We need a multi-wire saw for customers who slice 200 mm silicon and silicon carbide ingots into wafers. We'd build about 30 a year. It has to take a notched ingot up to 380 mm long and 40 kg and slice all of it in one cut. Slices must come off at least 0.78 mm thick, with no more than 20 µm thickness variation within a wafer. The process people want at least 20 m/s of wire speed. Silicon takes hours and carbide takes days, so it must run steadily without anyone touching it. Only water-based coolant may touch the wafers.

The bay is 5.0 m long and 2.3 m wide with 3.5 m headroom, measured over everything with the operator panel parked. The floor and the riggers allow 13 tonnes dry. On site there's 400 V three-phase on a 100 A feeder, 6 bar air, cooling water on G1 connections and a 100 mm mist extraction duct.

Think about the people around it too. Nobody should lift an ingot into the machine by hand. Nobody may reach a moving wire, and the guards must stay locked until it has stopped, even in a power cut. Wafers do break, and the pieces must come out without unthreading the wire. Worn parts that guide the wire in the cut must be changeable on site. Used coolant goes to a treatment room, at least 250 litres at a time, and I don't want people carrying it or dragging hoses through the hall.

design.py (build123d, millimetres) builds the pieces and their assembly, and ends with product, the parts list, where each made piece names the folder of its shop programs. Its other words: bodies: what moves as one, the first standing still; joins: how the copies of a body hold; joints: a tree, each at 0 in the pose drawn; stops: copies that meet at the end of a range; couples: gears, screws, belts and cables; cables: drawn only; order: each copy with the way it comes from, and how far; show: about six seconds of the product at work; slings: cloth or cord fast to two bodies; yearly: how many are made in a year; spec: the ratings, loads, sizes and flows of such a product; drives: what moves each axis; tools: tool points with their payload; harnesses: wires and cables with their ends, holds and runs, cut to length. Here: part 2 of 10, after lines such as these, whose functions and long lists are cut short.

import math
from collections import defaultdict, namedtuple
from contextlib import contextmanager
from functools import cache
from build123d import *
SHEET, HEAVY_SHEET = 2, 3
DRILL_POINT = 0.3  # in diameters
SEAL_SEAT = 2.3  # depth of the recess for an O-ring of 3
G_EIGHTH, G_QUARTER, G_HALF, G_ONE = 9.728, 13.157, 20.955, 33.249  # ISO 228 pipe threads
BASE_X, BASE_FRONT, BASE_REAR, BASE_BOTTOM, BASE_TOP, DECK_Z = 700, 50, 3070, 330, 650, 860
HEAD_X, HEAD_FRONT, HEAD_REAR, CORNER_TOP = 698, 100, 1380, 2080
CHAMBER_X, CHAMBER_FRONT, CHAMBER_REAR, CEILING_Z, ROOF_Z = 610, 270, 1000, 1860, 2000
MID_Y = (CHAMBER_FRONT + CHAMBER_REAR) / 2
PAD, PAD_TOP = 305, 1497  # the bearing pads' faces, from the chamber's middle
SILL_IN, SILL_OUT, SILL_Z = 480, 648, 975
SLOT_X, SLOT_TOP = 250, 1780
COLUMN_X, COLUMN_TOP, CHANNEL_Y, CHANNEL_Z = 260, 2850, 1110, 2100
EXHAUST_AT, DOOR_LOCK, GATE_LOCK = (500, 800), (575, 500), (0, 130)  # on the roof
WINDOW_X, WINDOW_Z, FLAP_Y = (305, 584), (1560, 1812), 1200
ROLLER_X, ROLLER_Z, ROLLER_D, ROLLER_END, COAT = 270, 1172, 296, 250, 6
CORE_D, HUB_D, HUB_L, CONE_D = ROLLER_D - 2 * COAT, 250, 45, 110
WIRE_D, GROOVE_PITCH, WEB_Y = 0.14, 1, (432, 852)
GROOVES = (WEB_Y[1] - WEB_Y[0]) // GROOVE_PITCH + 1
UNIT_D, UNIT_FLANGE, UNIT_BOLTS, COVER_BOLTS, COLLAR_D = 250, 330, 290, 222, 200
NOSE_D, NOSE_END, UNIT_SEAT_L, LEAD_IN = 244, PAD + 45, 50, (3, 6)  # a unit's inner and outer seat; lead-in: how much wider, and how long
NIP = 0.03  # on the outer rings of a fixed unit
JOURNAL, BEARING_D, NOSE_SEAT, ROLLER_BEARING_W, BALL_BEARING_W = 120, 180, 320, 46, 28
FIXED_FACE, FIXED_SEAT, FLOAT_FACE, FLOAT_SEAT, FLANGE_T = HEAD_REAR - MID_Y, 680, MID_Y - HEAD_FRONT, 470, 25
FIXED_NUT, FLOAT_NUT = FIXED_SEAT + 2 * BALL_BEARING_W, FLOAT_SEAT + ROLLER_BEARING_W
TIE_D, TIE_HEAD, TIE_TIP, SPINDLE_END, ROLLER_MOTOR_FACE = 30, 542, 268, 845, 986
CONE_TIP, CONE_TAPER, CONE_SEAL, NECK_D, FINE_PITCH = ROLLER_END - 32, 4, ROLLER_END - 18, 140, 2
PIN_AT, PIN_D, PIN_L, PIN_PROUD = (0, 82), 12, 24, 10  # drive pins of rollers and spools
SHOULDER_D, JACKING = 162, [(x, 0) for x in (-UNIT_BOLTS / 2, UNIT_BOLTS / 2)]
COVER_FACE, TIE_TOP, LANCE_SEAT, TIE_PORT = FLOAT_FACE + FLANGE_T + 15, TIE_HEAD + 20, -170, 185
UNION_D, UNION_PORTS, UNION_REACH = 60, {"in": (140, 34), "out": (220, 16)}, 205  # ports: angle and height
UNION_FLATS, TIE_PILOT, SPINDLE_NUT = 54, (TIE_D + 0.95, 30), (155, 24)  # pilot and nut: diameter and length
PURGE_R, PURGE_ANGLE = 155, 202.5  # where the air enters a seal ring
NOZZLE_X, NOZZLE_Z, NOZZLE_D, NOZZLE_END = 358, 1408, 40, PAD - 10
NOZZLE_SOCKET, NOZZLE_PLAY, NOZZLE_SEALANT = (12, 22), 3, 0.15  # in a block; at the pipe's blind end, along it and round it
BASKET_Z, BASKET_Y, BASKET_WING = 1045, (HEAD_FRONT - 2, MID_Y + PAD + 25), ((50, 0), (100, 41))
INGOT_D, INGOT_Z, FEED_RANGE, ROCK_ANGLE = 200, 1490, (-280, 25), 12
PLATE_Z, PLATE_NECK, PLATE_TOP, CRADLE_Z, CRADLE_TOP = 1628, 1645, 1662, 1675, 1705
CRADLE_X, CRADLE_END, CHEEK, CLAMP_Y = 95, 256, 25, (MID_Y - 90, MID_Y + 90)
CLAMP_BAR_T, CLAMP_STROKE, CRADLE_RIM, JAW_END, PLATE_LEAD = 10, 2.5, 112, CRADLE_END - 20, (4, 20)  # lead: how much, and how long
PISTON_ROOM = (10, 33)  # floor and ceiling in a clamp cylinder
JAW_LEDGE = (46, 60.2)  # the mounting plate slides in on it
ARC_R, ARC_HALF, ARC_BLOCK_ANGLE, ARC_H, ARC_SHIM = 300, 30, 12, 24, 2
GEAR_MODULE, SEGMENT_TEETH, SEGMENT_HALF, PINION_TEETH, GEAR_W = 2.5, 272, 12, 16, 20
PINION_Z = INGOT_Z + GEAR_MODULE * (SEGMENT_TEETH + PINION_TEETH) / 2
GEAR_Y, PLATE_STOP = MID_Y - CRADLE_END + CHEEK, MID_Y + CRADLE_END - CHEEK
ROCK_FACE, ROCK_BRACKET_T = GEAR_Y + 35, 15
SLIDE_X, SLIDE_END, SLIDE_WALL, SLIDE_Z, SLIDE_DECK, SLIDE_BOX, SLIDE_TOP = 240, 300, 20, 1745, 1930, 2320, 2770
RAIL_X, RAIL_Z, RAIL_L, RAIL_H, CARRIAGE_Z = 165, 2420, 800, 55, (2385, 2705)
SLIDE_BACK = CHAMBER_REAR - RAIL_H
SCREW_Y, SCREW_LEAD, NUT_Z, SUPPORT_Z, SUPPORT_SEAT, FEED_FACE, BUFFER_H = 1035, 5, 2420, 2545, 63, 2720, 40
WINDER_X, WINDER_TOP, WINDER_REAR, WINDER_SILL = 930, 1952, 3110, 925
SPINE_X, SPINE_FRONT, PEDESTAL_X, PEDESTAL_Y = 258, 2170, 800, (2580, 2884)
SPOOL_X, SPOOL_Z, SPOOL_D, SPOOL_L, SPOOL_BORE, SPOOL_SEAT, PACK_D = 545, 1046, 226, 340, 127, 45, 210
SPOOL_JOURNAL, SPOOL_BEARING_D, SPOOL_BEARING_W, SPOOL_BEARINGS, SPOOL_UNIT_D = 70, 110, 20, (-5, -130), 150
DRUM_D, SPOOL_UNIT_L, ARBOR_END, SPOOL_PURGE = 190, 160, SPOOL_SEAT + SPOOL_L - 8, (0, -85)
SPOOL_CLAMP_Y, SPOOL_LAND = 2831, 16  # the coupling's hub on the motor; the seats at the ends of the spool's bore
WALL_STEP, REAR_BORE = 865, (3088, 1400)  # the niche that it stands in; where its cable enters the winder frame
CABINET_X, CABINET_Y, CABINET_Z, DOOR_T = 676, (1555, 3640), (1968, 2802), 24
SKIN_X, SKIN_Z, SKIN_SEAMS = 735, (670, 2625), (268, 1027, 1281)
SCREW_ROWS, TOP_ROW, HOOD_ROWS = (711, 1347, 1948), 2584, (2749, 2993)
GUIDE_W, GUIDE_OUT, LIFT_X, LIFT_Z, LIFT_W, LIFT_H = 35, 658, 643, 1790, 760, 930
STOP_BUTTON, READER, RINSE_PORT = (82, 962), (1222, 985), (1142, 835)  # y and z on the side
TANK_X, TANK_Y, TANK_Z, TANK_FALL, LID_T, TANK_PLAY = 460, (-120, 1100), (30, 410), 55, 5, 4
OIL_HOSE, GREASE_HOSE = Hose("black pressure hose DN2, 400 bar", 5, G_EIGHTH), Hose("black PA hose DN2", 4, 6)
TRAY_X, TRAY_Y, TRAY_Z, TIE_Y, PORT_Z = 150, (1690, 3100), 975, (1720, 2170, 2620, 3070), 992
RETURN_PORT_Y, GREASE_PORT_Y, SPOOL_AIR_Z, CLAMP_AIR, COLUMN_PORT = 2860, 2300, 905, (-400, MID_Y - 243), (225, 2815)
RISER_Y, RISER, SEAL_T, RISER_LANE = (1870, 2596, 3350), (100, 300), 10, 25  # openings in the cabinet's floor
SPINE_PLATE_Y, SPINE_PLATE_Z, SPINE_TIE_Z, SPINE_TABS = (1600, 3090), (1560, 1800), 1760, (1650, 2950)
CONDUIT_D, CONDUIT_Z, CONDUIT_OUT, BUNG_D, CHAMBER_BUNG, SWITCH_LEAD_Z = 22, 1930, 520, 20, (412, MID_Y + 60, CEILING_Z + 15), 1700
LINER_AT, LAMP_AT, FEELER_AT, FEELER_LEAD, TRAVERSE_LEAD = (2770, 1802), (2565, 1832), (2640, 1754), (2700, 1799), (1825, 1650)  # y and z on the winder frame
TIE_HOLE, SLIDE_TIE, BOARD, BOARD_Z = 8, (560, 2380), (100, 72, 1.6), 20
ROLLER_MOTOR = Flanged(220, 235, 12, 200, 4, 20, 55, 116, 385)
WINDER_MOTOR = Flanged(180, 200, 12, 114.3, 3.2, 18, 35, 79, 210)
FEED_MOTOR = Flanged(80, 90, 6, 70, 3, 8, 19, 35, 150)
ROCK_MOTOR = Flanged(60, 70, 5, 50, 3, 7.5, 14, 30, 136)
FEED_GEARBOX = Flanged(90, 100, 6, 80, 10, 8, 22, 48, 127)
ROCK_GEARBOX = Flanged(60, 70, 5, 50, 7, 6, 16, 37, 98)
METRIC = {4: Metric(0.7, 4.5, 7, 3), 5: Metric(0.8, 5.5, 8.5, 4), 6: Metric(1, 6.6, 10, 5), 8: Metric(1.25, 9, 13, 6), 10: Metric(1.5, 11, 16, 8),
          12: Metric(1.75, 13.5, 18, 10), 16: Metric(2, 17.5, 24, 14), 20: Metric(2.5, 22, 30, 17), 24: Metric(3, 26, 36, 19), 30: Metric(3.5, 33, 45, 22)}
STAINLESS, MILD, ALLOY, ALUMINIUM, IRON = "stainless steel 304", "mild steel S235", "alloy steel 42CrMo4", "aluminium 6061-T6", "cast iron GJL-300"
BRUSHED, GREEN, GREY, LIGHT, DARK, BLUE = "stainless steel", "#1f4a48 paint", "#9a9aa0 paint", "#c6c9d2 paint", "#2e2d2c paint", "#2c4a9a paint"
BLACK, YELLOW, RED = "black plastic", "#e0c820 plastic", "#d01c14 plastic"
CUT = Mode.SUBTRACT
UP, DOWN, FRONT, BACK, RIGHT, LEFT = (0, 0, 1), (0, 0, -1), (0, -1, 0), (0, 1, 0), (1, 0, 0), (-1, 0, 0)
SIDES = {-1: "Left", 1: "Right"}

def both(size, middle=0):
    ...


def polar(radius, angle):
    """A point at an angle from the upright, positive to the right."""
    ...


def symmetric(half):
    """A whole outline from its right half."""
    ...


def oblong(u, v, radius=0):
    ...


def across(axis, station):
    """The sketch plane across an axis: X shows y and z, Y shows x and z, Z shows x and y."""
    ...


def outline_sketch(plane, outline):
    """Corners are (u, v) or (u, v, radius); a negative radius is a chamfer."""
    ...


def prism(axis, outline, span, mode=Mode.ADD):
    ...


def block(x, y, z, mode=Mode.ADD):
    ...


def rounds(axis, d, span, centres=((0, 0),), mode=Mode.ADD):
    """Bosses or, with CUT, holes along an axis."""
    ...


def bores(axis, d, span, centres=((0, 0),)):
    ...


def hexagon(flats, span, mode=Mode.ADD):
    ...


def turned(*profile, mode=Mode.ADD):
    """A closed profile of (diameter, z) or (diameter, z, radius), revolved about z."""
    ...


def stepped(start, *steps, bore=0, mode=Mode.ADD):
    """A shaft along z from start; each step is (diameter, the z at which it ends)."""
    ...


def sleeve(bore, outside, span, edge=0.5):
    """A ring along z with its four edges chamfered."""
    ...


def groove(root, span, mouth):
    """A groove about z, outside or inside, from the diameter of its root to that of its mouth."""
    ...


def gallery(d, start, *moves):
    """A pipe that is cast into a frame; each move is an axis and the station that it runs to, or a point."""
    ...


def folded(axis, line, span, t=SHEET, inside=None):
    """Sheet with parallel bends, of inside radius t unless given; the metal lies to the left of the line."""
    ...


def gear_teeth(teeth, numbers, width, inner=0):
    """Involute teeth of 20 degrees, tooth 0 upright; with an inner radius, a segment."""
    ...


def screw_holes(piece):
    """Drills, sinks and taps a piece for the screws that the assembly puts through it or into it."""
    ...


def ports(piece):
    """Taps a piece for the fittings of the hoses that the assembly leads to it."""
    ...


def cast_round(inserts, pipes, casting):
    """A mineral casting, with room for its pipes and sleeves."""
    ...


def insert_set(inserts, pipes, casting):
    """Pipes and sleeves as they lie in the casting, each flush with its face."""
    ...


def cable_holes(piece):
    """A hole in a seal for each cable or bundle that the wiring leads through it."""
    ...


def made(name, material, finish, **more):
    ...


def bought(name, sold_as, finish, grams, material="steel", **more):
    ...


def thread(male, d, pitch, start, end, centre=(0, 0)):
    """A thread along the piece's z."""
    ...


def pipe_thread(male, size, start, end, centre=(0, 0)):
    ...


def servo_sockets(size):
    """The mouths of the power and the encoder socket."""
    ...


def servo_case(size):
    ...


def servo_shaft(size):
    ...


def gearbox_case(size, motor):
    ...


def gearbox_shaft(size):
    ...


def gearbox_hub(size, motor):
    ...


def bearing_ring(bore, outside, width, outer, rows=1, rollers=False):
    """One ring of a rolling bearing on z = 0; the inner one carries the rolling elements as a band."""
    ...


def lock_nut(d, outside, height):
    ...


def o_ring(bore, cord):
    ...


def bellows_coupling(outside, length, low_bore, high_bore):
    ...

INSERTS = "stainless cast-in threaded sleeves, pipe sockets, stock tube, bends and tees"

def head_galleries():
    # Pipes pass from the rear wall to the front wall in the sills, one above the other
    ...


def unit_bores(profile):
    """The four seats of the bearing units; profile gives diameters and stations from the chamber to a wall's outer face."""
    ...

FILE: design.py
def unit_seat(face):
    """Stepped, so that the inner O-ring passes the water ports without touching; each step has a lead-in of 14 degrees."""
    wider, lead = LEAD_IN
    return [(NOSE_D, PAD), (NOSE_D, NOSE_END), (NOSE_D + wider, NOSE_END + lead), (UNIT_D, NOSE_END + lead), (UNIT_D, face - lead), (UNIT_D + wider, face)]


@cache
def head_casting():
    # A closed frame round the cutting chamber, with the feed column on its rear wall.
    with BuildPart() as part:
        block(both(HEAD_X), (HEAD_FRONT, HEAD_REAR), (BASE_TOP, ROOF_Z))
        half = [(PAD, BASE_TOP), (PAD, PAD_TOP), (CHAMBER_REAR - MID_Y, 1550), (CHAMBER_REAR - MID_Y, CEILING_Z)]
        prism("X", [(MID_Y + y, z) for y, z in symmetric(half)], both(HEAD_X), CUT)
        block(both(COLUMN_X), (CHAMBER_REAR, HEAD_REAR), (ROOF_Z, COLUMN_TOP))
        block(both(85), (CHAMBER_REAR, CHANNEL_Y), (CHANNEL_Z, COLUMN_TOP), CUT)
        prism("Z", oblong(both(SLIDE_X + 8), both(SLIDE_END + 8, MID_Y), 20), (CEILING_Z, ROOF_Z), CUT)
        prism("Y", symmetric([(72, 1303), (SLOT_X, 1405), (SLOT_X, SLOT_TOP)]), (HEAD_FRONT, MID_Y - PAD), CUT)
        bores("Z", 100, (CEILING_Z, ROOF_Z), [EXHAUST_AT])
        unit_bores(unit_seat)
        (floor, _), (wing, rim) = BASKET_WING
        way = symmetric([(floor + 4, BASKET_Z), (wing + 6, BASKET_Z + rim), (wing + 6, BASKET_Z + rim + 5)])
        prism("Y", way, (HEAD_FRONT, BASKET_Y[1] + 5), CUT)  # the basket slides through the front wall into a pocket with a ramp
        extrude(outline_sketch(across("Y", MID_Y + PAD + 12), way), 20, dir=(0, -1, -1), mode=CUT)
        recess = (CHAMBER_FRONT - GUIDE_W, CHAMBER_REAR + GUIDE_W)
        for s in SIDES:
            wall, skin = (s * CHAMBER_X, s * HEAD_X), s * (SKIN_X - SHEET)
            block(wall, recess, (BASE_TOP, ROOF_Z), CUT)  # for the lifting door
            prism("Y", [(s * SILL_IN, BASE_TOP), (s * SILL_OUT, BASE_TOP), (s * SILL_OUT, SILL_Z), (s * SILL_IN, SILL_Z)], recess)
            block(wall, (6, recess[0]), (SKIN_Z[0] + 5, CORNER_TOP))
            block(wall, (recess[1], HEAD_REAR), (ROOF_Z, CORNER_TOP))
            for z in (both(25, SCREW_ROWS[0]), both(25, SCREW_ROWS[1]), (1920, CORNER_TOP)):  # ribs that carry the cladding
                block((s * 665, skin), (6, 255), z)
                block((s * 665, skin), (recess[1], 1276), z)
            prism("X", oblong(both(25, STOP_BUTTON[0]), both(25, STOP_BUTTON[1]), 12), (s * 638, s * HEAD_X), CUT)
            for d, floor in ((BUNG_D - 3, CEILING_Z), (BUNG_D, CHAMBER_BUNG[2])):  # cables of the chamber's sensors, with a seat for their bung
                bores("Z", d, (floor, ROOF_Z), [(s * CHAMBER_BUNG[0], CHAMBER_BUNG[1])])
            window = sorted(s * x for x in WINDOW_X)
            prism("Y", oblong(window, WINDOW_Z, 30), (CHAMBER_REAR, FLAP_Y), CUT)
            prism("Y", oblong((window[0] - 30, window[1] + 30), (WINDOW_Z[0] - 30, WINDOW_Z[1] + 30), 20), (FLAP_Y, HEAD_REAR), CUT)
        screw_holes("Head frame")
    return part.part


@made("Head frame", "mineral cast", GREY)
def make_head_frame():
    with BuildPart() as part:
        cast_round("Head frame inserts", head_galleries, head_casting())
    return part.part


@bought("Head frame inserts", f"{INSERTS}, set for the head frame", BRUSHED, 27000, STAINLESS)
def make_head_frame_inserts():
    with BuildPart() as part:
        insert_set("Head frame inserts", head_galleries, head_casting())
    return part.part


def winder_galleries():
    # Purge air for both spool units
    purge_z, purge_y = SPOOL_Z + SPOOL_PURGE[1], PEDESTAL_Y[0] + 30
    yield gallery(6, (-SPOOL_X, PEDESTAL_Y[0], purge_z), ("Y", purge_y), ("Z", SPOOL_AIR_Z), ("X", SPOOL_X), ("Z", purge_z), ("Y", PEDESTAL_Y[0]))
    yield gallery(5, (0, WINDER_REAR - SHEET, SPOOL_AIR_Z), ("Y", purge_y))


@cache
def winder_casting():
    with BuildPart() as part:
        prism("X", [(SPINE_FRONT, DECK_Z), (WINDER_REAR - SHEET, DECK_Z), (WINDER_REAR - SHEET, CABINET_Z[0]), (1560, CABINET_Z[0]), (1560, 1700), (SPINE_FRONT, 1400)], both(SPINE_X))
        for s in SIDES:
            prism("Y", [(s * SPINE_X, DECK_Z), (s * PEDESTAL_X, DECK_Z), (s * PEDESTAL_X, 1280), (s * SPINE_X, 1190)], PEDESTAL_Y)
            bores("Y", WINDER_MOTOR.spigot, PEDESTAL_Y, [(s * SPOOL_X, SPOOL_Z)])
            bores("Y", SPOOL_UNIT_D, (PEDESTAL_Y[0], PEDESTAL_Y[0] + SPOOL_UNIT_L), [(s * SPOOL_X, SPOOL_Z)])
            prism("X", oblong(both(20, SPOOL_CLAMP_Y), both(45, SPOOL_Z), 12), (s * SPOOL_X, s * PEDESTAL_X), CUT)  # reaches the coupling's clamp screw
        prism("Y", oblong(both(TRAY_X), (DECK_Z + 90, CEILING_Z), 20), (HEAD_REAR, WINDER_REAR), CUT)  # cable way
        prism("X", oblong((2540, 3010), (1305, 1598), 20), both(SPINE_X), CUT)  # for the dancer motors
        for y in RISER_Y[:2]:  # up to the cabinet
            riser_opening(y, (SPINE_PLATE_Z[1], CABINET_Z[0]))
        bores("X", 60, both(SPINE_X), [TRAVERSE_LEAD])  # cables to the motors, lamps and feelers
        bores("X", 32, both(SPINE_X), [(PEDESTAL_Y[1] - z, SPOOL_Z) for _, _, z in servo_sockets(WINDER_MOTOR)])
        bores("X", 12, both(SPINE_X), [LAMP_AT, FEELER_LEAD, REAR_BORE])
        screw_holes("Winder frame")
    return part.part


@made("Winder frame", "mineral cast", GREY)
def make_winder_frame():
    with BuildPart() as part:
        cast_round("Winder frame inserts", winder_galleries, winder_casting())
    return part.part


@bought("Winder frame inserts", f"{INSERTS}, set for the winder frame", BRUSHED, 1800, STAINLESS)
def make_winder_frame_inserts():
    with BuildPart() as part:
        insert_set("Winder frame inserts", winder_galleries, winder_casting())
    return part.part


# ---------------------------------------------------------------- rollers and bearing units
ROLLER_BEARING, BALL_BEARING = "cylindrical roller bearing NN3024, 120 x 180 x 46, 229 kN", "matched pair of angular contact bearings 7024 DB, 120 x 180 x 56, 15 deg, P4"
ROLLER_SERVO, UNION = "AC servo motor 220 flange, 15 kW, 1500 rpm, plain shaft", "rotary union on its own bearings, two passages, water, rotor G1/2 with hexagon, ports G1/4"


def cone_d(z):
    return CONE_D - (ROLLER_END - z) / CONE_TAPER


def roller_spindle(bore, nut, *tail):
    """Cone, collar, neck, journal and the lock nut's thread; the tail closes the profile."""
    turned((bore, CONE_TIP), (cone_d(CONE_TIP), CONE_TIP, -1.5), (CONE_D, ROLLER_END), (COLLAR_D, ROLLER_END, -1), (COLLAR_D, PAD - 1, -1),
           (NECK_D, PAD - 1, 1.2), (NECK_D, NOSE_SEAT, -0.5), (JOURNAL + 0.02, NOSE_SEAT), (JOURNAL + 0.02, nut), (JOURNAL, nut), *tail)
    groove(cone_d(CONE_SEAL) - 4.9, both(2, CONE_SEAL), CONE_D)
    for z in (262, 274):  # slingers
        groove(COLLAR_D - 10, (z, z + 5), COLLAR_D)
    groove(JOURNAL - 1, (NOSE_SEAT, NOSE_SEAT + 3), JOURNAL + 1)  # the wheel runs out
    groove(JOURNAL - 3, (nut - 2, nut + 3), JOURNAL + 1)  # the thread runs out


def jacket_seals(face):
    return (PAD + 30, face - 35)


def bearing_housing(face):
    """The waist is the water jacket."""
    nose, seat, waist, end = NOSE_D - 0.04, UNIT_D - 0.04, UNIT_D - 16, face + FLANGE_T
    turned((NECK_D + 1, PAD + 0.5, -0.5), (nose, PAD + 0.5, -3), (nose, NOSE_END), (waist, NOSE_END + 5), (waist, face - UNIT_SEAT_L - 8), (seat, face - UNIT_SEAT_L), (seat, face),
           (UNIT_FLANGE, face, -1), (UNIT_FLANGE, end, -2), (BEARING_D, end, -2), (BEARING_D, NOSE_SEAT), (SHOULDER_D, NOSE_SEAT), (SHOULDER_D, NOSE_SEAT - 4), (NECK_D + 1, NOSE_SEAT - 4))
    for d, z in zip((NOSE_D, UNIT_D), jacket_seals(face)):
        groove(d - 6.4, both(2.7, z), d)
    groove(BEARING_D + 1, (NOSE_SEAT, NOSE_SEAT + 3), BEARING_D - 1)  # the wheel runs out
    bores("Z", 12, (face, end), JACKING)  # for jacking screws and eye bolts


def jacking_threads(face):
    return [thread(False, 12, METRIC[12].pitch, face, face + FLANGE_T, centre) for centre in JACKING]


@made("Roller core", "structural steel S355", "nickel")
def make_roller_core():
    # The chamfers at the hubs take the weld; the tempering water fills the hollow
    with BuildPart() as part:
        half = [(HUB_D - 10, ROLLER_END - HUB_L), (HUB_D, ROLLER_END - HUB_L), (HUB_D, ROLLER_END, -4), (CORE_D, ROLLER_END)]
        turned(*half, *[(d, -z, *corner) for d, z, *corner in reversed(half)])
    return part.part


@made("Roller hub", "structural steel S355", "nickel")
def make_roller_hub():
    with BuildPart() as part:
        inner = ROLLER_END - HUB_L
        turned((CONE_D, ROLLER_END, -2), (HUB_D - 0.1, ROLLER_END, -4), (HUB_D - 0.1, inner, -1.5), (cone_d(inner), inner))
        bores("Z", PIN_D + 0.2, (ROLLER_END - PIN_PROUD - 2, ROLLER_END), [PIN_AT])
    return part.part


@made("Roller coat", "cast polyurethane", "#b4c4a8 plastic")
def make_roller_coat():
    # A V groove of 90 degrees for each turn of the wire.
    with BuildPart() as part:
        flank, first = GROOVE_PITCH / 2, MID_Y - WEB_Y[1]
        grooves = [(ROLLER_D - 2 * flank * (k % 2), first + flank * (k - 1)) for k in range(2 * GROOVES + 1)]
        turned((CORE_D, -ROLLER_END), (ROLLER_D - 4, -ROLLER_END), (ROLLER_D, 2 - ROLLER_END), *grooves, (ROLLER_D, ROLLER_END - 2), (ROLLER_D - 4, ROLLER_END), (CORE_D, ROLLER_END))
    return part.part


@made("Drive spindle", ALLOY, "ground steel", threads=[thread(False, TIE_D, FINE_PITCH, CONE_TIP, TIE_TIP + 4), thread(True, JOURNAL, FINE_PITCH, FIXED_NUT + 3, FIXED_NUT + 26)])
def make_drive_spindle():
    with BuildPart() as part:
        roller_spindle(0, FIXED_NUT, (JOURNAL, FIXED_NUT + 26, -1.5), (ROLLER_MOTOR.shaft, FIXED_NUT + 26, 5), (ROLLER_MOTOR.shaft, SPINDLE_END, -1.5), (0, SPINDLE_END))
        bores("Z", TIE_D, (CONE_TIP, TIE_TIP + 8))
        bores("Z", TIE_D - FINE_PITCH, (CONE_TIP, TIE_TIP + 16))
        bores("Z", PIN_D - 0.02, (ROLLER_END, ROLLER_END + PIN_L - PIN_PROUD), [PIN_AT])
    return part.part


@made("Floating spindle", ALLOY, "ground steel", threads=[thread(True, JOURNAL, FINE_PITCH, FLOAT_NUT + 3, TIE_HEAD)])
def make_floating_spindle():
    with BuildPart() as part:
        roller_spindle(TIE_D + 1, FLOAT_NUT, (JOURNAL, TIE_HEAD, -1.5), (TIE_D + 9, TIE_HEAD), (TIE_D + 9, TIE_HEAD - SEAL_SEAT), (TIE_D + 1, TIE_HEAD - SEAL_SEAT))
    return part.part


TIE_BORES, TIE_COLLAR, TIE_FLATS = ((G_HALF, TIE_TOP - 20), (14, LANCE_SEAT + 20), (10.1, LANCE_SEAT), (8, -TIE_PORT - 5)), 58, 46
TIE_SHANK = [(0, -TIE_TIP), (TIE_D, -TIE_TIP, -1.5), (TIE_D, TIE_HEAD - TIE_PILOT[1] - 2), (TIE_PILOT[0], TIE_HEAD - TIE_PILOT[1]), (TIE_PILOT[0], TIE_HEAD), (TIE_COLLAR, TIE_HEAD, -0.5)]


@made("Tie rod", "stainless steel 17-4PH", BRUSHED, threads=[thread(True, TIE_D, FINE_PITCH, -TIE_TIP, 60 - TIE_TIP), pipe_thread(False, G_HALF, TIE_TOP, TIE_TOP - 16)])
def make_tie_rod():
    # Water comes through the lance to the far cross hole, and returns from the near one round the lance
    with BuildPart() as part:
        turned(*TIE_SHANK, (TIE_COLLAR, TIE_HEAD + 4), (0, TIE_HEAD + 4))
        hexagon(TIE_FLATS, (TIE_HEAD + 4, TIE_TOP))
        for d, z in TIE_BORES:
            turned((0, z - DRILL_POINT * d), (d, z), (d, TIE_TOP), (0, TIE_TOP), mode=CUT)
        bores("X", 7, both(TIE_D), [(0, z) for z in both(TIE_PORT)])
    return part.part


@made("Water lance", STAINLESS, BRUSHED)
def make_water_lance():
    with BuildPart() as part:
        stepped(LANCE_SEAT, (10, COVER_FACE + 28), bore=8)
    return part.part


@made("Fixed housing", IRON, "nickel", threads=jacking_threads(FIXED_FACE))
def make_fixed_housing():
    with BuildPart() as part:
        bearing_housing(FIXED_FACE)
        screw_holes("Fixed housing")
    return part.part


@made("Floating housing", IRON, "nickel", threads=jacking_threads(FLOAT_FACE))
def make_floating_housing():
    with BuildPart() as part:
        bearing_housing(FLOAT_FACE)
        screw_holes("Floating housing")
    return part.part


@made("Long inner spacer", "steel C45", "ground steel")
def make_long_inner_spacer():
    with BuildPart() as part:
        sleeve(JOURNAL + 0.3, NECK_D, (NOSE_SEAT + ROLLER_BEARING_W, FIXED_SEAT))
    return part.part


@made("Long outer spacer", "steel C45", "ground steel")
def make_long_outer_spacer():
    # The fitting piece: ground to the measured bearings, so that the lantern nips the stack as its flange seats.
    with BuildPart() as part:
        sleeve(SHOULDER_D, BEARING_D - 0.3, (NOSE_SEAT + ROLLER_BEARING_W, FIXED_SEAT + NIP), 0.2)
    return part.part


@made("Short inner spacer", "steel C45", "ground steel")
def make_short_inner_spacer():
    with BuildPart() as part:
        sleeve(JOURNAL + 0.3, NECK_D, (NOSE_SEAT + ROLLER_BEARING_W, FLOAT_SEAT))
    return part.part


@made("Short outer spacer", "steel C45", "ground steel")
def make_short_outer_spacer():
    with BuildPart() as part:
        sleeve(SHOULDER_D, BEARING_D - 0.3, (NOSE_SEAT + ROLLER_BEARING_W, FLOAT_SEAT))
    return part.part


GUTTER, GUTTER_D, GUTTER_DAM = (FLOAT_NUT + SPINDLE_NUT[1] - 4, FLOAT_FACE + FLANGE_T + 4), 168, SPINDLE_NUT[0] + 1
DRAIN_D, COVER_BOSS = 8, COVER_FACE + 6
COVER_DRAIN, UNION_WINDOW = (0, 0.5 - (GUTTER_D - DRAIN_D) / 2), oblong(both(UNION_FLATS / 2 + 0.5), both(UNION_D / 2 + 1.5), 18)


def turned_cover():
    with BuildPart() as part:
        seat, floor = FLOAT_FACE + FLANGE_T, GUTTER[1]
        turned((GUTTER_DAM, FLOAT_NUT, -0.5), (BEARING_D - 0.1, FLOAT_NUT, -1), (BEARING_D - 0.1, seat), (UNIT_D, seat, -0.5), (UNIT_D, COVER_FACE, -1.5),
               (92, COVER_FACE), (92, COVER_BOSS, -1), (50, COVER_BOSS), (50, COVER_BOSS - 3), (UNION_D + 3, COVER_BOSS - 3), (UNION_D + 3, floor), (GUTTER_DAM, floor))
        groove(GUTTER_D, GUTTER, GUTTER_DAM)
    return part.part


@made("Bearing cover", "steel C45", "nickel")
def make_bearing_cover():
    # A leak is flung off the lock nut into a gutter, which drains 5 below the gap seal round the nut; the window keeps the union from turning
    with BuildPart() as part:
        add(turned_cover())
        prism("Z", UNION_WINDOW, (GUTTER[1], COVER_BOSS), CUT)
        bores("Z", DRAIN_D, (GUTTER[1], COVER_FACE), [COVER_DRAIN])
        screw_holes("Bearing cover")
    return part.part


LANTERN_D, LANTERN_WAIST, LANTERN_FLANGE = 196, (FIXED_FACE + FLANGE_T + 20, ROLLER_MOTOR_FACE - 25), 270
LANTERN_WINDOW = oblong(both(35), (805, 935), 20)


@made("Motor lantern", IRON, GREY)
def make_motor_lantern():
    with BuildPart() as part:
        seat, (low, high), face = FIXED_FACE + FLANGE_T, LANTERN_WAIST, ROLLER_MOTOR_FACE
        turned((SHOULDER_D, FIXED_NUT, -0.5), (BEARING_D - 0.05, FIXED_NUT, -1), (BEARING_D - 0.05, seat), (UNIT_D, seat, -1), (UNIT_D, low), (LANTERN_D, low), (LANTERN_D, high),
               (LANTERN_FLANGE, high), (LANTERN_FLANGE, face, -1), (ROLLER_MOTOR.spigot, face, -0.5), (ROLLER_MOTOR.spigot, face - 6), (SHOULDER_D, face - 6))
        prism("X", LANTERN_WINDOW, both(LANTERN_D), CUT)  # reaches the coupling
        screw_holes("Motor lantern")
    return part.part


PURGE_HOLE = polar(COLLAR_D / 2 + 8, PURGE_ANGLE)


@made("Seal ring", STAINLESS, BRUSHED)
def make_seal_ring():
    with BuildPart() as part:
        turned((COLLAR_D + 1, PAD - 21, -0.5), (325, PAD - 21, -2), (325, PAD - 6), (346, PAD - 6, -0.5), (346, PAD), (COLLAR_D + 1, PAD))
        groove(COLLAR_D + 22, (PAD - 14, PAD - 8), COLLAR_D)  # spreads the purge air
        with BuildSketch(Plane.XY.offset(PAD)):
            with BuildLine():
                channel = Line(PURGE_HOLE, polar(PURGE_R, PURGE_ANGLE))
            SlotArc(channel, 9)
        extrude(amount=-3, mode=CUT)
        bores("Z", 5, (PAD - 8, PAD), [PURGE_HOLE])
        screw_holes("Seal ring")
    return part.part


@bought("Jacket seal", "O-ring 243.6 x 4, NBR 70", "black rubber", 12, "rubber NBR")
def make_jacket_seal():
    with BuildPart() as part:
        o_ring(UNIT_D - 6.4, 4)
    return part.part


@bought("Nose seal", "O-ring 237.6 x 4, NBR 70", "black rubber", 12, "rubber NBR")
def make_nose_seal():
    with BuildPart() as part:
        o_ring(NOSE_D - 6.4, 4)
    return part.part


@bought("Cone seal", "ORING 100x3", "black rubber", 3, "rubber NBR")
def make_cone_seal():
    with BuildPart() as part:
        o_ring(100, 3)
    return part.part


@bought("Face seal", "ORING 30x3", "black rubber", 1, "rubber NBR")
def make_face_seal():
    with BuildPart() as part:
        o_ring(30, 3)
    return part.part


@bought("Roller bearing outer ring", ROLLER_BEARING, "ground steel", 1600)
def make_roller_bearing_outer_ring():
    with BuildPart() as part:
        bearing_ring(JOURNAL, BEARING_D, ROLLER_BEARING_W, True, 2, True)
    return part.part


@bought("Roller bearing inner ring", ROLLER_BEARING, "ground steel", 2300)
def make_roller_bearing_inner_ring():
    with BuildPart() as part:
        bearing_ring(JOURNAL, BEARING_D, ROLLER_BEARING_W, False, 2, True)
    return part.part


@bought("Spindle bearing outer ring", BALL_BEARING, "ground steel", 1890)
def make_spindle_bearing_outer_ring():
    with BuildPart() as part:
        bearing_ring(JOURNAL, BEARING_D, 2 * BALL_BEARING_W, True, 2)
    return part.part


@bought("Spindle bearing inner ring", BALL_BEARING, "ground steel", 2310)
def make_spindle_bearing_inner_ring():
    with BuildPart() as part:
        bearing_ring(JOURNAL, BEARING_D, 2 * BALL_BEARING_W, False, 2)
    return part.part


@bought("Spindle lock nut", "precision lock nut M120 x 2, 155 x 24, axial locking screws, face holes for a pin socket", "blackened steel", 1300, threads=[thread(False, JOURNAL, 2, 0, 24)])
def make_spindle_lock_nut():
    with BuildPart() as part:
        outside, height = SPINDLE_NUT
        stepped(0, (outside, height), bore=JOURNAL)
        for d, start in ((8, 0), (5, 45)):  # pin holes; sockets of the locking screws
            bores("Z", d, (height - d, height), [polar((outside + JOURNAL) / 4, start + 90 * k) for k in range(4)])
    return part.part


@bought("Roller coupling", "bellows coupling 500 N m, 124 x 133, bore 55, clamp hubs", "aluminium", 4800)
def make_roller_coupling():
    with BuildPart() as part:
        bellows_coupling(124, 133, ROLLER_MOTOR.shaft, ROLLER_MOTOR.shaft)
    return part.part


@bought("Roller motor case", ROLLER_SERVO, "black paint", 59160)
def make_roller_motor_case():
    with BuildPart() as part:
        servo_case(ROLLER_MOTOR)
        screw_holes("Roller motor case")
    return part.part


@bought("Roller motor shaft", ROLLER_SERVO, "steel", 8840)
def make_roller_motor_shaft():
    with BuildPart() as part:
        servo_shaft(ROLLER_MOTOR)
    return part.part


@bought("Union body", UNION, "brass", 900, "brass")
def make_union_body():
    with BuildPart() as part:
        stepped(-2, (UNION_D, 46))
        for s in SIDES:
            block((s * UNION_FLATS / 2, s * UNION_D), both(UNION_D), (2.7, 46), CUT)
        stepped(-2, (26.2, 0), (42.2, 8), (26.2, 41), mode=CUT)
        for _, z in UNION_PORTS.values():
            groove(34, both(4, z), 26)
        ports("Union body")
    return part.part


@bought("Union rotor", UNION, "steel", 150, threads=[pipe_thread(True, G_HALF, TIE_TOP - COVER_FACE, TIE_TOP - COVER_FACE - 14)])
def make_union_rotor():
    with BuildPart() as part:
        shoulder = TIE_TOP - COVER_FACE
        stepped(shoulder - 14, (G_HALF, shoulder), (26, 0.1), (42, 7.9), (26, 40.8))
        hexagon(30, (shoulder, -2.2))
        stepped(shoulder - 14, (14, 20), (10.1, 38), mode=CUT)
        bores("X", 7, both(13), [(0, z) for _, z in UNION_PORTS.values()])
    return part.part


# ---------------------------------------------------------------- chamber fittings
TROUGH = [(110, 700), (SILL_IN - 4, 860), (SILL_IN - 4, SILL_Z)]
KERB_X, KERB_H = CHAMBER_X - 5, 14  # the trough's upturned edge, under the doors' drip lips


@made("Trough", STAINLESS, BRUSHED)
def make_trough():
    # Catches the fluid under the rollers
    with BuildPart() as part:
        half = [*TROUGH, (KERB_X, SILL_Z), (KERB_X, SILL_Z + KERB_H)]
        folded("Y", [(-x, z) for x, z in reversed(half)] + half, both(PAD - 4, MID_Y))
        bores("Z", 104, (690, 710), [(0, MID_Y)])
        screw_holes("Trough")
    return part.part


@made("Trough end", STAINLESS, BRUSHED)
def make_trough_end():
    with BuildPart() as part:
        prism("Z", symmetric(TROUGH), (0, SHEET))
    return part.part


@made("Trough spout", STAINLESS, BRUSHED)
def make_trough_spout():
    with BuildPart() as part:
        stepped(TANK_Z[1] + 20, (108, TROUGH[0][1]), bore=104)
    return part.part


@bought("Trough sealant", "polyurethane sealant, one cartridge", "grey rubber", 110, "rubber PU")
def make_trough_sealant():
    # One bead all round, between the trough and the frame
    with BuildPart() as part:
        block(both(KERB_X + 4), both(PAD), (0, KERB_H))
        block(both(KERB_X), both(PAD - 4), (0, KERB_H), CUT)
        block(both(KERB_X - 4), both(PAD), (SHEET, KERB_H), CUT)
        for e in both(1):
            block(both(SILL_IN), (e * (PAD - SHEET), e * PAD), (-10, 0))
    return part.part


@made("Basket", STAINLESS, BRUSHED)
def make_basket():
    # A drawer inside the wire's loop: it catches broken wafers, and is drawn out to the front with the web in place
    with BuildPart() as part:
        folded("Y", [*[(-x, z) for x, z in reversed(BASKET_WING)], *BASKET_WING], [y - MID_Y for y in BASKET_Y])
        bores("Z", 6, (0, SHEET), [(x, 40 * k) for x in (-30, 0, 30) for k in range(-6, 7)])
    return part.part


HATCH_W, HATCH_SPAN = 232, (-16, 56)  # the basket's front


@made("Basket front", STAINLESS, BRUSHED)
def make_basket_front():
    with BuildPart() as part:
        folded("X", [(HATCH_SPAN[0] - 6, 36), (HATCH_SPAN[0] - 6, 0), (HATCH_SPAN[1], 0)], both(HATCH_W / 2), HEAVY_SHEET)
        prism("Y", oblong(both(45), (12, 30), 8), both(5, HATCH_SPAN[0] - 6), CUT)  # grip
        screw_holes("Basket front")
    return part.part


@made("Basket gasket", "rubber EPDM", "black rubber")
def make_basket_gasket():
    with BuildPart() as part:
        (floor, _), (wing, rim) = BASKET_WING
        prism("Z", oblong(both(HATCH_W / 2), HATCH_SPAN, 3), (0, 2.5))
        prism("Z", symmetric([(floor + 2, -1), (wing + 4, rim), (wing + 4, rim + 4)]), (0, 2.5), CUT)
        screw_holes("Basket gasket")
    return part.part


NOZZLE_SETTINGS = [(-15 - 20 * i, 40 + 16 * k) for i in range(3) for k in range(3)]


@made("Nozzle plate", STAINLESS, BRUSHED)
def make_nozzle_plate():
    with BuildPart() as part:
        prism("Z", [(-33, -36, 2), (33, -36, 2), (33, 89, 3), (-103, 89, 3), (-103, 17, 3), (-33, 17, 7)], both(5))
        stepped(-5, (37, SEAL_SEAT - 5), (25, 5 - SEAL_SEAT), (37, 5), mode=CUT)  # an O-ring on each face
        bores("Z", 6, both(5), NOZZLE_SETTINGS)
        screw_holes("Nozzle plate")
    return part.part


def nozzle_block(back=0):
    prism("Z", oblong(both(26), both(36), 4), (back, 22))
    bores("Z", NOZZLE_D + 0.2, NOZZLE_SOCKET)


@made("Nozzle block", STAINLESS, BRUSHED)
def make_nozzle_block():
    with BuildPart() as part:
        nozzle_block()
        bores("Z", 25, (0, 12))
        screw_holes("Nozzle block")
    return part.part


@made("Blind nozzle block", STAINLESS, BRUSHED)
def make_blind_nozzle_block():
    # Slides on the pipe in fresh, elastic acrylic sealant: pushed home as the nozzle goes in, then drawn to the wall by its screws
    with BuildPart() as part:
        nozzle_block(NOZZLE_END - PAD)
        bores("Z", NOZZLE_D + 2 * NOZZLE_SEALANT, (NOZZLE_SOCKET[0] - NOZZLE_PLAY, NOZZLE_SOCKET[1]))
        screw_holes("Blind nozzle block")
    return part.part


JET_D, JETS, NOZZLE_SENSOR = 4, [15 * k for k in range(-15, 16)], 150


@made("Nozzle pipe", STAINLESS, BRUSHED)
def make_nozzle_pipe():
    with BuildPart() as part:
        stepped(12 - NOZZLE_END, (NOZZLE_D, NOZZLE_END - 12), bore=NOZZLE_D - 4)
        bores("X", JET_D, (0, NOZZLE_D), [(0, z) for z in JETS])
    return part.part


@made("Nozzle lip", STAINLESS, BRUSHED)
def make_nozzle_lip():
    # The jets strike it 85 before its edge, and leave as one curtain that meets the web ahead of the ingot.
    with BuildPart() as part:
        block((-22, 128), (-NOZZLE_D / 2 - SHEET, -NOZZLE_D / 2), both(250))
    return part.part

@bought("Nozzle sensor", "clip-on pipe temperature sensor Pt100, 40 mm, M8 socket", BLACK, 60, "PA6")
def make_nozzle_sensor():
    with BuildPart() as part:
        rounds("Z", NOZZLE_D + 10, both(12))
        block(both(10), (0, 40), both(12))
        bores("Z", NOZZLE_D, both(12))
        block(both(NOZZLE_D / 2), (-30, 0), both(12), CUT)
    return part.part


@made("Wire flap", "rubber EPDM", "black rubber")
def make_wire_flap():
    with BuildPart() as part:
        prism("Z", oblong(both(162), (-184, 114), 15), (0, 3))
        prism("Z", oblong(both(12), both(12, 69), 8), (0, 3), CUT)
        screw_holes("Wire flap")
    return part.part


# ---------------------------------------------------------------- feed, rocking unit and clamp
FEED_RAIL, ARC_GUIDE = "profile rail 35, 800 long, with two preloaded carriages, 49.5 kN each", "curved profile rail and sealed carriage 15, R300, 60 degrees, long-term greased"
BALL_SCREW, SUPPORT = "ball screw and nut 32 x 5, thread 430 long, 18.8 kN", "flanged ball screw support bearing, bore 25, pilot 63"
FEED_SERVO, ROCK_SERVO = "AC servo motor 80 flange, 0.75 kW, 3000 rpm, brake, plain shaft", "AC servo motor 60 flange, 0.4 kW, 3000 rpm, brake, plain shaft"
FEED_REDUCER, ROCK_REDUCER = "planetary servo gearbox 90, ratio 20, 130 N m, clamp hub", "planetary servo gearbox 60, ratio 20, 55 N m, clamp hub"
CLAMP_CYLINDER = "stainless spring clamping cylinder 5 kN, stroke 5, release 100 bar, sealed for water-based coolant"
SLIDE_OUTSIDE, SLIDE_INSIDE = oblong(both(SLIDE_X), both(SLIDE_END, MID_Y), 15), oblong(both(SLIDE_X - 16), both(CRADLE_END + ARC_H + ARC_SHIM / 2, MID_Y + ARC_SHIM / 2), 18)
DECK_OPENING, OIL_LEAD = (both(130), (MID_Y - 80, MID_Y + 200)), (0, MID_Y + 180)  # reaches the rocking motor's plugs and the gears
PINION_BORE, PINION_KEY = ROCK_GEARBOX.shaft - 0.015, (5, 10)  # DIN 6885, 5 x 5: its width, and its top from the axis
GREASE_POINTS = [*[(x, z) for x in both(RAIL_X) for z in CARRIAGE_Z], (0, NUT_Z + 30)]  # through the slide to the carriages and the nut


def rail_section(width, height, play=0):
    w, waist = width / 2 + play, 0.37 * width + play
    return symmetric([(w, 0), (w, 0.45 * height), (waist, 0.58 * height), (waist, 0.68 * height), (w, 0.8 * height), (w, height + play)])


def arc_bar(section, half, mode=Mode.ADD):
    """A section swept about z at the curved rail's radius, half degrees to each side of +y."""
    revolve(outline_sketch(Plane.XZ.rotated((0, 0, 90 - half)), [(ARC_R + u, v) for u, v, *_ in section]), Axis.Z, 2 * half, mode=mode)


@bought("Feed rail", FEED_RAIL, "ground steel", 5040)
def make_feed_rail():
    with BuildPart() as part:
        prism("Y", rail_section(34, 29), both(RAIL_L / 2))
        screw_holes("Feed rail")
    return part.part


@bought("Feed carriage", FEED_RAIL, "ground steel", 1450)
def make_feed_carriage():
    with BuildPart() as part:
        block(both(35), both(40), (7.5, RAIL_H))
        block(both(34), both(56), (7.5, RAIL_H - 3))
        prism("Y", rail_section(34, 29, 0.1), both(56), CUT)
        screw_holes("Feed carriage")
    return part.part


@made("Feed slide", IRON, GREY)
def make_feed_slide():
    # A box that passes the chamber's roof and houses the rocking drive
    with BuildPart() as part:
        prism("Z", SLIDE_OUTSIDE, (SLIDE_Z, SLIDE_BOX))
        for z in ((SLIDE_Z, SLIDE_DECK), (SLIDE_DECK + SLIDE_WALL, SLIDE_BOX)):
            prism("Z", SLIDE_INSIDE, z, CUT)
        prism("Z", oblong(*DECK_OPENING, 40), (SLIDE_DECK, SLIDE_DECK + SLIDE_WALL), CUT)
        block(both(SLIDE_X), (SLIDE_BACK - 30, SLIDE_BACK), (SLIDE_BOX, SLIDE_TOP))
        for s in SIDES:
            cheek = (s * (SLIDE_X - 16), s * SLIDE_X)
            prism("X", [(MID_Y - 200, SLIDE_BOX), (SLIDE_BACK, SLIDE_BOX), (SLIDE_BACK, SLIDE_TOP), (SLIDE_BACK - 60, SLIDE_TOP)], cheek)
            bores("X", 60, cheek, [(MID_Y + 60, SLIDE_BOX + 110)])  # for the sling
        bores("Y", 4, (SLIDE_BACK - 30, SLIDE_BACK), GREASE_POINTS)
        bores("X", TIE_HOLE, (SLIDE_X - 16, SLIDE_X), [(y, SLIDE_TIE[1]) for y in both(10, SLIDE_TIE[0])])  # for the tie of the rocking motor's cables
        screw_holes("Feed slide")
        ports("Feed slide")
    return part.part


@made("Deck seal", "rubber EPDM", "black rubber")
def make_deck_seal():
    # Shuts the slide's deck; it is slit to each hole as it is fitted
    with BuildPart() as part:
        prism("Z", oblong(*[(low - 20, high + 20) for low, high in DECK_OPENING], 40), (0, SEAL_T))
        bores("Z", OIL_HOSE.d, (0, SEAL_T), [OIL_LEAD])
        cable_holes("Deck seal")
    return part.part


GAITER_T, GAITER_FOLDS, GAITER_PLEAT, GAITER_COLLAR = 1, 4, 14, 12
CLAMP_WINDOW = symmetric([(CRADLE_X + 1, -JAW_END - 1), (CRADLE_X + 1, JAW_END + 1), (41, JAW_END + 1), (41, CRADLE_END + 1)])


@bought("Rocking gaiter", "pleated gaiter of PU-coated fabric, 480 x 600 x 70, one end closed", "black rubber", 450, "fabric")
def make_rocking_gaiter():
    # Hangs from the slide's rim to the cradle, and keeps the spray from curved guides, gears and motor
    with BuildPart() as part:
        step = (SLIDE_Z - CRADLE_Z) / (2 * GAITER_FOLDS)
        pleats = [(CRADLE_Z + k * step, GAITER_PLEAT * (k % 2)) for k in range(2 * GAITER_FOLDS + 1)] + [(SLIDE_Z + GAITER_COLLAR, 0)]
        for wall, mode in ((GAITER_T, Mode.ADD), (0, CUT)):
            levels = [(CRADLE_Z - wall, 0)] * bool(wall) + pleats
            loft([outline_sketch(across("Z", z), oblong(both(SLIDE_X + wall - fold), both(SLIDE_END + wall - fold), -8.5 - wall / 2)) for z, fold in levels], ruled=True, mode=mode)
        prism("Z", CLAMP_WINDOW, (CRADLE_Z - GAITER_T, CRADLE_Z), CUT)
        screw_holes("Rocking gaiter")
    return part.part


@made("Gaiter frame", STAINLESS, BRUSHED)
def make_gaiter_frame():
    with BuildPart() as part:
        prism("Z", oblong(both(CRADLE_RIM), (-CRADLE_END, CRADLE_END + 14), 5), (-HEAVY_SHEET, 0))
        prism("Z", CLAMP_WINDOW, (-HEAVY_SHEET, 0), CUT)
        screw_holes("Gaiter frame")
    return part.part


@made("Carriage shim", STAINLESS, "ground steel")
def make_carriage_shim():
    # Ground to the gap that is measured behind the rear curved carriages
    with BuildPart() as part:
        prism("Z", oblong(both(100), (SLIDE_Z - INGOT_Z, ARC_R + 25), 3), (0, ARC_SHIM))
        screw_holes("Carriage shim")
    return part.part


@made("Slide wiper", "rubber PU", "black rubber")
def make_slide_wiper():
    with BuildPart() as part:
        prism("Z", oblong(both(SLIDE_X + 40), both(SLIDE_END + 40), 20), (0, 4))
        prism("Z", oblong(both(SLIDE_X + 0.1), both(SLIDE_END + 0.1), 15), (0, 4), CUT)
        screw_holes("Slide wiper")
    return part.part


@made("Wiper frame", STAINLESS, BRUSHED)
def make_wiper_frame():
    with BuildPart() as part:
        prism("Z", oblong(both(SLIDE_X + 40), both(SLIDE_END + 40), 20), (0, 4))
        prism("Z", oblong(both(SLIDE_X + 5), both(SLIDE_END + 5), 20), (0, 4), CUT)
        screw_holes("Wiper frame")
    return part.part


@made("Nut bracket", "steel C45", "blackened steel")
def make_nut_bracket():
    with BuildPart() as part:
        prism("Z", symmetric([(70, SLIDE_BACK - SCREW_Y), (70, 48, 10)]), (0, 60))
        bores("Z", 50, (0, 60))
        bores("Y", 6, (SLIDE_BACK - SCREW_Y, 0), [(0, GREASE_POINTS[-1][1] - NUT_Z)])  # grease
        screw_holes("Nut bracket")
    return part.part


@made("Feed drive housing", "ductile iron", GREY)
def make_feed_drive_housing():
    with BuildPart() as part:
        block(both(75), (-46, CHANNEL_Y - SCREW_Y), (0, FEED_FACE - SUPPORT_Z))
        block(both(75), (-46, CHANNEL_Y - SCREW_Y - 22), (30, FEED_FACE - SUPPORT_Z - 18), CUT)
        stepped(0, (SUPPORT_SEAT, 30), (FEED_GEARBOX.spigot, FEED_FACE - SUPPORT_Z), mode=CUT)
        screw_holes("Feed drive housing")
    return part.part


@bought("Feed screw", BALL_SCREW, "bright steel", 3000, threads=[thread(True, 25, 1.5, 60, 77)])
def make_feed_screw():
    with BuildPart() as part:
        stepped(-430, (32, 0), (25, 77), (20, 108))
    return part.part


@bought("Feed nut", BALL_SCREW, "grey steel", 619)
def make_feed_nut():
    with BuildPart() as part:
        stepped(-12, (80, 0), (49.96, 40), bore=32.2)
        for s in SIDES:
            block((s * 31, s * 40), both(40), (-12, 0), CUT)
        screw_holes("Feed nut")
    return part.part


@bought("Screw support housing", SUPPORT, "blackened steel", 960)
def make_screw_support_housing():
    with BuildPart() as part:
        prism("Z", oblong(both(39.5), both(39.5), 12), (0, 27))
        rounds("Z", 62.96, (-30, 0))
        bores("Z", 36.2, (-30, 27))
        screw_holes("Screw support housing")
    return part.part


@bought("Screw support inner", SUPPORT, "ground steel", 164)
def make_screw_support_inner():
    with BuildPart() as part:
        stepped(-32, (36, 29), bore=25)
    return part.part


@bought("Screw lock nut", "precision lock nut M25 x 1.5, 38 x 12, radial screws", "blackened steel", 60, threads=[thread(False, 25, 1.5, 0, 12)])
def make_screw_lock_nut():
    with BuildPart() as part:
        lock_nut(25, 38, 12)
    return part.part


@bought("Feed coupling", "bellows coupling 60 N m, 66 x 83, bores 20 and 22, clamp hubs", "aluminium", 600)
def make_feed_coupling():
    with BuildPart() as part:
        bellows_coupling(66, 83, 20, FEED_GEARBOX.shaft)
    return part.part


@bought("Feed gearbox case", FEED_REDUCER, "aluminium", 3608)
def make_feed_gearbox_case():
    with BuildPart() as part:
        gearbox_case(FEED_GEARBOX, FEED_MOTOR)
        screw_holes("Feed gearbox case")
    return part.part


@bought("Feed gearbox shaft", FEED_REDUCER, "steel", 290)
def make_feed_gearbox_shaft():
    with BuildPart() as part:
        gearbox_shaft(FEED_GEARBOX)
    return part.part


@bought("Feed gearbox hub", FEED_REDUCER, "steel", 230)
def make_feed_gearbox_hub():
    with BuildPart() as part:
        gearbox_hub(FEED_GEARBOX, FEED_MOTOR)
    return part.part


@bought("Feed motor case", FEED_SERVO, "black paint", 2506)
def make_feed_motor_case():
    with BuildPart() as part:
        servo_case(FEED_MOTOR)
        screw_holes("Feed motor case")
    return part.part


@bought("Feed motor shaft", FEED_SERVO, "steel", 374)
def make_feed_motor_shaft():
    with BuildPart() as part:
        servo_shaft(FEED_MOTOR)
    return part.part


def cradle_cheek(y):
    tip = polar(ARC_R + 18, ARC_HALF + 1)
    with BuildSketch(Plane((0, y, INGOT_Z), x_dir=RIGHT, z_dir=FRONT)) as sketch:
        with BuildLine():
            flank = [(CRADLE_RIM, CRADLE_Z - INGOT_Z), polar(ARC_R - 18, ARC_HALF + 2), tip]
            Polyline(*[(-x, z) for x, z in reversed(flank)], *flank)
            ThreePointArc(tip, (0, ARC_R + 18), (-tip[0], tip[1]))
        make_face()
    extrude(sketch.sketch, CHEEK, dir=BACK)


@made("Cradle", "structural steel S355", "nickel")
def make_cradle():
    # Carries the clamp between two cheeks and swings about the ingot's axis
    with BuildPart() as part:
        block(both(CRADLE_RIM), both(CRADLE_END - CHEEK, MID_Y), (CRADLE_Z, CRADLE_TOP))
        bores("Z", 32, (CRADLE_Z, CRADLE_TOP), [(0, y) for y in CLAMP_Y])
        screw_holes("Cradle")
    return part.part


@made("Front cheek", "structural steel S355", "nickel")
def make_front_cheek():
    with BuildPart() as part:
        cradle_cheek(MID_Y - CRADLE_END)
        screw_holes("Front cheek")
    return part.part


@made("Rear cheek", "structural steel S355", "nickel")
def make_rear_cheek():
    with BuildPart() as part:
        cradle_cheek(PLATE_STOP)
        block(both(40), (PLATE_STOP, MID_Y + CRADLE_END), (PLATE_NECK, CRADLE_Z))  # end stop of the mounting plate
        screw_holes("Rear cheek")
    return part.part


@bought("Curved rail", ARC_GUIDE, "ground steel", 480)
def make_curved_rail():
    with BuildPart() as part:
        arc_bar(rail_section(15, 12.5), ARC_HALF)
        screw_holes("Curved rail")
    return part.part


@bought("Curved carriage", ARC_GUIDE, "ground steel", 200)
def make_curved_carriage():
    with BuildPart() as part:
        block(both(27), both(23.5, ARC_R), (4.8, ARC_H))
        arc_bar(rail_section(15, 12.5, 0.1), 10, CUT)
        screw_holes("Curved carriage")
    return part.part


@made("Gear segment", "steel C45", "blackened steel")
def make_gear_segment():
    with BuildPart() as part:
        gear_teeth(SEGMENT_TEETH, range(-SEGMENT_HALF, SEGMENT_HALF + 1), GEAR_W, inner=ARC_R - 45)
        screw_holes("Gear segment")
    return part.part


@made("Rocking pinion", "steel C45", "blackened steel")
def make_rocking_pinion():
    # Goes onto the keyed shaft warm, at 160 C, so that no force passes the gearbox's bearings.
    with BuildPart() as part:
        gear_teeth(PINION_TEETH, [k + 0.5 for k in range(PINION_TEETH)], GEAR_W)
        bores("Z", PINION_BORE, (0, GEAR_W))
        block((0, PINION_KEY[1] + 0.3), both(PINION_KEY[0] / 2), (0, GEAR_W), CUT)
    return part.part


@made("Rocking bracket", ALUMINIUM, "aluminium")
def make_rocking_bracket():
    top = SLIDE_DECK - PINION_Z
    with BuildPart() as part:
        prism("X", [(-35, 0), (top - ROCK_BRACKET_T, 0), (top - ROCK_BRACKET_T, -45), (top, -45), (top, 12), (-35, 12)], both(55))
        bores("Z", ROCK_GEARBOX.spigot, (0, 12))
        screw_holes("Rocking bracket")
    return part.part


@bought("Rocking gearbox case", ROCK_REDUCER, "aluminium", 1268)
def make_rocking_gearbox_case():
    with BuildPart() as part:
        gearbox_case(ROCK_GEARBOX, ROCK_MOTOR)
        screw_holes("Rocking gearbox case")
    return part.part


@bought("Rocking gearbox shaft", ROCK_REDUCER, "steel", 110)
def make_rocking_gearbox_shaft():
    with BuildPart() as part:
        gearbox_shaft(ROCK_GEARBOX)
        block((0, PINION_KEY[1]), both(PINION_KEY[0] / 2), (15, 35))
    return part.part


@bought("Rocking gearbox hub", ROCK_REDUCER, "steel", 92)
def make_rocking_gearbox_hub():
    with BuildPart() as part:
        gearbox_hub(ROCK_GEARBOX, ROCK_MOTOR)
    return part.part


@bought("Rocking motor case", ROCK_SERVO, "black paint", 1357)
def make_rocking_motor_case():
    with BuildPart() as part:
        servo_case(ROCK_MOTOR)
        screw_holes("Rocking motor case")
    return part.part


@bought("Rocking motor shaft", ROCK_SERVO, "steel", 203)
def make_rocking_motor_shaft():
    with BuildPart() as part:
        servo_shaft(ROCK_MOTOR)
    return part.part


@made("Clamp jaw", "stainless steel 420", "ground steel")
def make_clamp_jaw():
    with BuildPart() as part:
        (edge, wall), (drop, run) = JAW_LEDGE, PLATE_LEAD
        prism("Y", [(edge, PLATE_Z + 4), (CRADLE_X, PLATE_Z + 4), (CRADLE_X, CRADLE_Z), (wall, CRADLE_Z), (wall, PLATE_NECK), (edge, PLATE_NECK)], both(JAW_END))
        for e in both(1):  # ramps lift the mounting plate onto the ledge
            prism("X", [(e * JAW_END, PLATE_NECK - drop), (e * JAW_END, PLATE_NECK), (e * (JAW_END - run), PLATE_NECK)], JAW_LEDGE, CUT)
        screw_holes("Clamp jaw")
    return part.part


@made("Clamp bar", "stainless steel 420", "ground steel")
def make_clamp_bar():
    with BuildPart() as part:
        prism("X", symmetric([(170, 0), (180, 3), (180, CLAMP_BAR_T)]), both(30))
        screw_holes("Clamp bar")
    return part.part


@bought("Clamp cylinder case", CLAMP_CYLINDER, BRUSHED, 2200, STAINLESS)
def make_clamp_cylinder_case():
    with BuildPart() as part:
        stepped(0, (116, 12), (76, 62))
        stepped(0, (30.1, PISTON_ROOM[0]), (60.1, PISTON_ROOM[1]), mode=CUT)
        screw_holes("Clamp cylinder case")
        ports("Clamp cylinder case")
    return part.part


@bought("Clamp cylinder piston", CLAMP_CYLINDER, "ground steel", 600, STAINLESS)
def make_clamp_cylinder_piston():
    # Clamps at mid-stroke; released, it stops in its case while the bar is still clear of the cradle.
    with BuildPart() as part:
        stepped(PLATE_TOP + CLAMP_BAR_T - CRADLE_TOP, (30, PISTON_ROOM[0] + CLAMP_STROKE), (60, PISTON_ROOM[1] - CLAMP_STROKE))
        screw_holes("Clamp cylinder piston")
    return part.part


@bought("Clamp booster", "air-driven pressure booster 6 to 100 bar for water-based coolant, 20 cm3, ports G1/8", "aluminium", 3500, "aluminium")
def make_clamp_booster():
    with BuildPart() as part:
        block(both(150), both(20), (0, 6))
        prism("X", oblong(both(32), (6, 70), 8), (-125, 30))
        rounds("X", 44, (30, 125), [(0, 38)])
        rounds("Z", 36, (50, 120), [(70, 0)])  # coolant reservoir
        screw_holes("Clamp booster")
        ports("Clamp booster")
    return part.part


@bought("Grease divider", "progressive grease divider, inlet G1/8, five outlets M6", "zinc steel", 600)
def make_grease_divider():
    with BuildPart() as part:
        block(both(22), both(40), (0, 30))
        screw_holes("Grease divider")
        ports("Grease divider")
    return part.part
